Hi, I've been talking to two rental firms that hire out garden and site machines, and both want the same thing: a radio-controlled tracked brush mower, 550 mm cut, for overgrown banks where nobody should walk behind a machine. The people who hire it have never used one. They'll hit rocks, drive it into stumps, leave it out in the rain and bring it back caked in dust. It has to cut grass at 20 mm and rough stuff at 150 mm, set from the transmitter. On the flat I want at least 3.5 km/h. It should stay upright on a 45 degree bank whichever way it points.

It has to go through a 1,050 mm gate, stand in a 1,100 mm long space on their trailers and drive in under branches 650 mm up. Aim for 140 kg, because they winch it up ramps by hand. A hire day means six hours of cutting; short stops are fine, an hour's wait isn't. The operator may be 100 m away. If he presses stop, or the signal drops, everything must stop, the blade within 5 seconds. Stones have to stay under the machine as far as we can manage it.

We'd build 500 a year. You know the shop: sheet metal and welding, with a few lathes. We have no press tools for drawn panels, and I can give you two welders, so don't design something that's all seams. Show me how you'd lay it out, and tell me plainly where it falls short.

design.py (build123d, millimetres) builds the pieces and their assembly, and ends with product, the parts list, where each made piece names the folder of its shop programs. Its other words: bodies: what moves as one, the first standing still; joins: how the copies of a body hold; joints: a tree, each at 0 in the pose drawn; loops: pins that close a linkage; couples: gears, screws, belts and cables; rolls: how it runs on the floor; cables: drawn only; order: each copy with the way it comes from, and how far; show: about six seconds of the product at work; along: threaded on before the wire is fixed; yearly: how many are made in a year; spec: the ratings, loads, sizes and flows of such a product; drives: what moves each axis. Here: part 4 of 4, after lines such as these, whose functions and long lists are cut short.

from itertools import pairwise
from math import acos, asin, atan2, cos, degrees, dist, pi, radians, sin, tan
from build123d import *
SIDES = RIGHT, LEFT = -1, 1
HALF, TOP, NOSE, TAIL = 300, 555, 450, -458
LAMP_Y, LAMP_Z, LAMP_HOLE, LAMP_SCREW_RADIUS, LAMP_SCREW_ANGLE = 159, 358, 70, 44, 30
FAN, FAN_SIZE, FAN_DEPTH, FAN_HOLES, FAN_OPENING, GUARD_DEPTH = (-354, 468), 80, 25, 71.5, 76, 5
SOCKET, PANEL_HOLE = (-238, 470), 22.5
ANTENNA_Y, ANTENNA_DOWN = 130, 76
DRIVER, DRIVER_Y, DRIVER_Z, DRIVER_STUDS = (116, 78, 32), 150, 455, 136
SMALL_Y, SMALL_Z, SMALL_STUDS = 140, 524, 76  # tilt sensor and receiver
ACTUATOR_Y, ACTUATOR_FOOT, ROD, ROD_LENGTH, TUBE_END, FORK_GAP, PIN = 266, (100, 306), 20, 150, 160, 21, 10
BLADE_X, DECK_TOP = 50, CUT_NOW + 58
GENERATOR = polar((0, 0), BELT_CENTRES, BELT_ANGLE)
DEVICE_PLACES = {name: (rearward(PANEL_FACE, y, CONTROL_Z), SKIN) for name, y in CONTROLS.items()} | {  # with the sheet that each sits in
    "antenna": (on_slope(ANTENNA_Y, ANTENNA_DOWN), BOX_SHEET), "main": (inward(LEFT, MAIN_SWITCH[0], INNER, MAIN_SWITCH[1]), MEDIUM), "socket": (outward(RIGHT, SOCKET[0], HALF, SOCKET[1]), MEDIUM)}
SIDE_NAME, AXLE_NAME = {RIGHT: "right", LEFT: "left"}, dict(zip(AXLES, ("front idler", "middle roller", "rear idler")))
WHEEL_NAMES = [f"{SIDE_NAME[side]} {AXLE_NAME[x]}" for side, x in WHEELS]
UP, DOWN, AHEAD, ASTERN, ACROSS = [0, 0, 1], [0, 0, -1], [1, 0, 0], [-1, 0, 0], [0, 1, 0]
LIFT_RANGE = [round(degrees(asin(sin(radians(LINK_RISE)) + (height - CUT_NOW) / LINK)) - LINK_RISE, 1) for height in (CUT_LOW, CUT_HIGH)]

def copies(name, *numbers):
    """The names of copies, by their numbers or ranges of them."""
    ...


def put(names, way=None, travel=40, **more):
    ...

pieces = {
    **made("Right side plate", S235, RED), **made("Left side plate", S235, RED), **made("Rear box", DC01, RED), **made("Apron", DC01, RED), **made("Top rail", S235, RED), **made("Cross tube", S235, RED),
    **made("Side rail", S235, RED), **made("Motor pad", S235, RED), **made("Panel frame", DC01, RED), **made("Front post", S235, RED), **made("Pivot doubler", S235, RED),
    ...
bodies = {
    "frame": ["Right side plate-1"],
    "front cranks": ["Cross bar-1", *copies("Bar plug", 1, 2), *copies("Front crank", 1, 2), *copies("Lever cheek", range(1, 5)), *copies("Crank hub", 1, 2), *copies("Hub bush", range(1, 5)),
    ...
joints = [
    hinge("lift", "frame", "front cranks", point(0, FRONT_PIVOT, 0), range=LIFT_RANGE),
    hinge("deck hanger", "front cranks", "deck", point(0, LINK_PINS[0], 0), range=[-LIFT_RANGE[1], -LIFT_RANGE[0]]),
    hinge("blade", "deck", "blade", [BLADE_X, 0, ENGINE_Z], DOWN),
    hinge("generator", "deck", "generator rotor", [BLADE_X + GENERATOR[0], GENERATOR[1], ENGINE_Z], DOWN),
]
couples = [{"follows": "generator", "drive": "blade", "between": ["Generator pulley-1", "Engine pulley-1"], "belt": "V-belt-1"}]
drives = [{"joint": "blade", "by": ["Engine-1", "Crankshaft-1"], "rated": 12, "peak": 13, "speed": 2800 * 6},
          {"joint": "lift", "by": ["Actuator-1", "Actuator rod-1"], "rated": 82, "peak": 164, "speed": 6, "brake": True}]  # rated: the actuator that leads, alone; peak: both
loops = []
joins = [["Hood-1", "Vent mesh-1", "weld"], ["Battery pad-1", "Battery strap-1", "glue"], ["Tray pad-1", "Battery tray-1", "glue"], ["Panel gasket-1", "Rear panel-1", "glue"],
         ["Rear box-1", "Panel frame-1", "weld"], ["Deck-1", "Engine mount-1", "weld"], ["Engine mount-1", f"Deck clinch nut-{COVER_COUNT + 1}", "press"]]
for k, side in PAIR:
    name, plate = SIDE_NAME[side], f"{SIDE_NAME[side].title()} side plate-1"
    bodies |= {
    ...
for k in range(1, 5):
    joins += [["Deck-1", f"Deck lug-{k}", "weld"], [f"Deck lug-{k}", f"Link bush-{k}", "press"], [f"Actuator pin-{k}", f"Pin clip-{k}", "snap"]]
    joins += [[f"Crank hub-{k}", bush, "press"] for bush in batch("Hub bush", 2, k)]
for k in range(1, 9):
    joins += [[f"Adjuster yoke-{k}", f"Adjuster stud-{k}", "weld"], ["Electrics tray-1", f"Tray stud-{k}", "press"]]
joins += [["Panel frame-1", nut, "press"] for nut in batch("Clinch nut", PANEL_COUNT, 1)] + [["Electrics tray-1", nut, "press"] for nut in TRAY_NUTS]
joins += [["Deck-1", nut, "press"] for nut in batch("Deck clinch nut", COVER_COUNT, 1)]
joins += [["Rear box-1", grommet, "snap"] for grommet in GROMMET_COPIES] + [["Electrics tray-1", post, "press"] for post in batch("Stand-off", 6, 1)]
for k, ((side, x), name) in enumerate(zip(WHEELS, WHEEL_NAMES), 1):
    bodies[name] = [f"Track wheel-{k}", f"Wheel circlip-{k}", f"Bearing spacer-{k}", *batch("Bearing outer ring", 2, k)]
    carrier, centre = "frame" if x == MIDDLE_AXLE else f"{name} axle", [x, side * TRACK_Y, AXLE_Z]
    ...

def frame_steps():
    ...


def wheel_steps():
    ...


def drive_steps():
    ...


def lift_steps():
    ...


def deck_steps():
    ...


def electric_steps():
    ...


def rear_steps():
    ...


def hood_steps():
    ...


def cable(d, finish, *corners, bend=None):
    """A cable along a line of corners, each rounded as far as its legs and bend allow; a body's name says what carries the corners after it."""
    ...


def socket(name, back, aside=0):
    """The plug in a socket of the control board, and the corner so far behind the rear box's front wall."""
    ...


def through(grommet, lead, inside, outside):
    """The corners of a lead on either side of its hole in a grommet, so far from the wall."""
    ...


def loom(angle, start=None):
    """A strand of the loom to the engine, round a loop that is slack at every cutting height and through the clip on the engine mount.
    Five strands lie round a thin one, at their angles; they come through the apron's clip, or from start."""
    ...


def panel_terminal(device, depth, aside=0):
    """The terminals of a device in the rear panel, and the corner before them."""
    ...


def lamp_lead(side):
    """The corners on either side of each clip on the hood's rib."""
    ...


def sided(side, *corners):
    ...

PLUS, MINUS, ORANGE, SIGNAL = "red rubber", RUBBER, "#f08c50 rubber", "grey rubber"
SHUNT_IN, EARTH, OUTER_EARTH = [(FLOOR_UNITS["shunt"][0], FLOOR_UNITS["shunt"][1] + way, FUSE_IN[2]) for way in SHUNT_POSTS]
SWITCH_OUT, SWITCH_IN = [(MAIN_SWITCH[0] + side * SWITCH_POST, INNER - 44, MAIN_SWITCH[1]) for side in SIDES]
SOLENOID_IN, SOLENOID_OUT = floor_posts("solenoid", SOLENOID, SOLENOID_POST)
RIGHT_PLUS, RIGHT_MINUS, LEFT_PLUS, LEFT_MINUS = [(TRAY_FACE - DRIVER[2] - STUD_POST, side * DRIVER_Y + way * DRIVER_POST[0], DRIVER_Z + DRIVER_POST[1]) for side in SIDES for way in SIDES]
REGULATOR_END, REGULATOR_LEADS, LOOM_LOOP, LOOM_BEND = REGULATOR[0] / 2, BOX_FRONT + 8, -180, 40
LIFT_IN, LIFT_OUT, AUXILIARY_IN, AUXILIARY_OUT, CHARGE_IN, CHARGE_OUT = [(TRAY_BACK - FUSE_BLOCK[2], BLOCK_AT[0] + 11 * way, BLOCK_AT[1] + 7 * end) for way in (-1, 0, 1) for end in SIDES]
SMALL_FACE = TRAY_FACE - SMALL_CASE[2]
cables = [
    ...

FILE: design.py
    cable(3, SIGNAL, (REGULATOR_LEADS, REGULATOR_END, 377), (-290, 130, 376), *through("loom", "run", 22, 16)[::-1], (-330, 172, 408), (-332, 40, 408), *socket("engine", 30, 2)[::-1]),
    cable(3, PLUS, SWITCH_OUT, (-392, 240, 410), (-360, 260, 391), AUXILIARY_IN),
    cable(3, PLUS, AUXILIARY_OUT, (-352, 260, 410), (-366, 225, 450), (-366, 80, 446), *socket("supply", 56, -8)[::-1]),
    cable(3, PLUS, LEFT_PLUS, (-364, 150, 426), (-364, 222, 420), (-346, 249, 391), LIFT_IN),
    cable(3, PLUS, LIFT_OUT, (-347, 249, 410), (-361, 222, 445), (-361, 85, 442), *socket("supply", 50, 6)[::-1]),
    cable(3, MINUS, *socket("supply", 62, -2), (-372, 170, 438), LEFT_MINUS),
    cable(3, PLUS, SWITCH_IN, (-362, 246, 420), (-350, 271, 391), CHARGE_IN),
    cable(3, PLUS, CHARGE_OUT, (-348, 274, 408), (-350, 276, 470), (-352, 240, 534), (-352, -226, 534), (-352, -244, 484), *through("right", "charge plus", 26, 40), (-238, -269, 472), (SOCKET[0], 16 - HALF, SOCKET[1] + 2)),
    cable(3, MINUS, (SOCKET[0], 16 - HALF, SOCKET[1] - 2), (-238, -266, 468), *through("right", "charge minus", 60, 36)[::-1], (-376, -104, 470), RIGHT_MINUS),
    # The panel's lead has a loop, so that the panel can be laid down before it is unplugged
    cable(5, SIGNAL, *socket("panel", 42), (-349, 30, 470), (-362, 30, 505), (-364, -85, 500), *panel_terminal("stop", 40, -4)),
    cable(3, SIGNAL, *panel_terminal("stop", 40, 4)[::-1], *panel_terminal("meter", 36)),
    cable(4, SIGNAL, *socket("switchgear", 32, -3), (-338, -70, 408), (-338, -175, 408), (-338, -185, 350), (-338, -220, 350)),
    cable(4, SIGNAL, *socket("switchgear", 72, 3), (-386, -80, 414), (-386, -175, 412), (-394, -185, 338), (-394, -222, 338)),
    cable(3, SIGNAL, *socket("fan", 70), (-376, -200, 516), (-374, -266, 522), (-374, -280, FAN[1] + FAN_SIZE / 2)),
    cable(4, SIGNAL, *socket("tilt", 36), (-343, -30, 532), (-343, -SMALL_Y, SMALL_Z + 2), (SMALL_FACE, -SMALL_Y, SMALL_Z + 2)),
    *(cable(1.6, finish, *socket("receiver", 40 + 2 * pin, -2.5 * pin), (-345 - 2 * pin, 122 + 2.5 * pin, SMALL_Z), (SMALL_FACE, 122 + 2.5 * pin, SMALL_Z)) for pin, finish in enumerate((MINUS, PLUS, SIGNAL), -1)),
    cable(3, MINUS, (SMALL_FACE, 155, SMALL_Z), (-352, 155, SMALL_Z), (-382, ANTENNA_Y, 473), tuple((DEVICE_PLACES["antenna"][0] * Pos(0, 0, -18)).position)),
    *(cable(7, MINUS, *loom(angle, (REGULATOR_LEADS, -REGULATOR_END, z)), (BLADE_X + GENERATOR[0] + aside, 15, 330), (BLADE_X + GENERATOR[0] + aside, GENERATOR[1] - 55, 330), bend=LOOM_BEND)
      for angle, z, aside in ((18, 335, 9), (90, 351, 0), (162, 343, -9))),
    cable(7, MINUS, SOLENOID_OUT, (-416, -195, 385), (-423, -150, 413), (-423, 160, 413), *through("loom", "starter", 104, 36), *loom(306), (-66, -22, 296), (-16, -83, 353), bend=LOOM_BEND - 10),
    cable(7, MINUS, EARTH, (-388, 232, 352), *through("loom", "earth", 60, 46), *loom(234), (-95, 10, 280), (-40, 20, 290), bend=LOOM_BEND),
    cable(3, MINUS, *socket("engine", 35, -2), (-337, 40, 408), (-334, 172, 408), (-332, 174, 366), *through("loom", "ignition", 14, 41), *loom(None), (-104, 6, 296), (-66, 0, 373), (-35.6, 0, 373), bend=LOOM_BEND),
]
for side in SIDES:
    name = SIDE_NAME[side]
    cables += [
        cable(13, MINUS, *sided(side, (-332, DRIVER_Y + DRIVER[0] / 2, 428)), *through(name, "motor", 48, 36), *sided(side, (-298, 178, 554), (-270, 134, 563), (-243, 137, 537)), bend=40),
        cable(4, SIGNAL, *socket(f"{name} driver", 40), *sided(side, (-335, 100, 522), (-335, 100, DRIVER_Z + DRIVER[1] / 2))),
        cable(9, MINUS, *socket(f"{name} harness", 58), *through(name, "harness", 59, 14), *sided(side, (-260, 288.5, 506), (-102, 288.5, 506), (-80, 287, 500))),
        cable(8, ORANGE, *sided(side, (-207, 116, 546.5), (-182, 138, 563), (-140, 203, 539), (-112, 246, 515), (-68, 277, 496))),
        cable(5, MINUS, *sided(side, (-24, 287, 476), (25, 286, 472), (40, 280, 400), f"{name} actuator", (75, ACTUATOR_Y, 345), (104, ACTUATOR_Y, 351))),
        cable(4, MINUS, *sided(side, (-24, 287, 496), (75, 284, 505)), *lamp_lead(side), *sided(side, (424, 280, 426), (428, LAMP_Y, 422), (428, LAMP_Y, 391))),
    ]

# It stays upright on 50 degrees sideways and nose down; nose up it would tip at 42 to 48, by cutting height, so the tilt sensor ends a straight climb at 35.
product = {
    "name": "Radio-controlled tracked robot brush mower, 550 mm",
    "yearly": 500,
    "pieces": pieces,
    "bodies": bodies,
    "joins": joins,
    "joints": joints,
    "loops": loops,
    "couples": couples,
    "drives": drives,
    "rolls": {"along": AHEAD, "wheels": [[name, f"Track wheel-{k}"] for k, name in enumerate(WHEEL_NAMES, 1)], "driven_by": WHEEL_NAMES[0]},
    "cables": cables,
    "order": [*frame_steps(), *electric_steps(), *wheel_steps(), *drive_steps(), *lift_steps(), *deck_steps(), put(copies("Track", 1, 2), in_place="wound"), *rear_steps(), *hood_steps()],
    "show": [{"move": {"lift": LIFT_RANGE[1]}, "seconds": 0.5}, {"move": {"lift": -36, "blade": 720}, "seconds": 1.5},
             {"move": {"right track": 360, "left track": 360, "blade": 2880}, "seconds": 2.5, "steady": True}, {"move": {"right track": 180, "left track": 540, "blade": 3600, "lift": 0}, "seconds": 1.5}],
    "spec": {"size": [900, 930, 560], "grams": 140000,
             "volts": 24, "watts": 1700, "use": "vehicle, outdoor", "rpm": 2800},
}
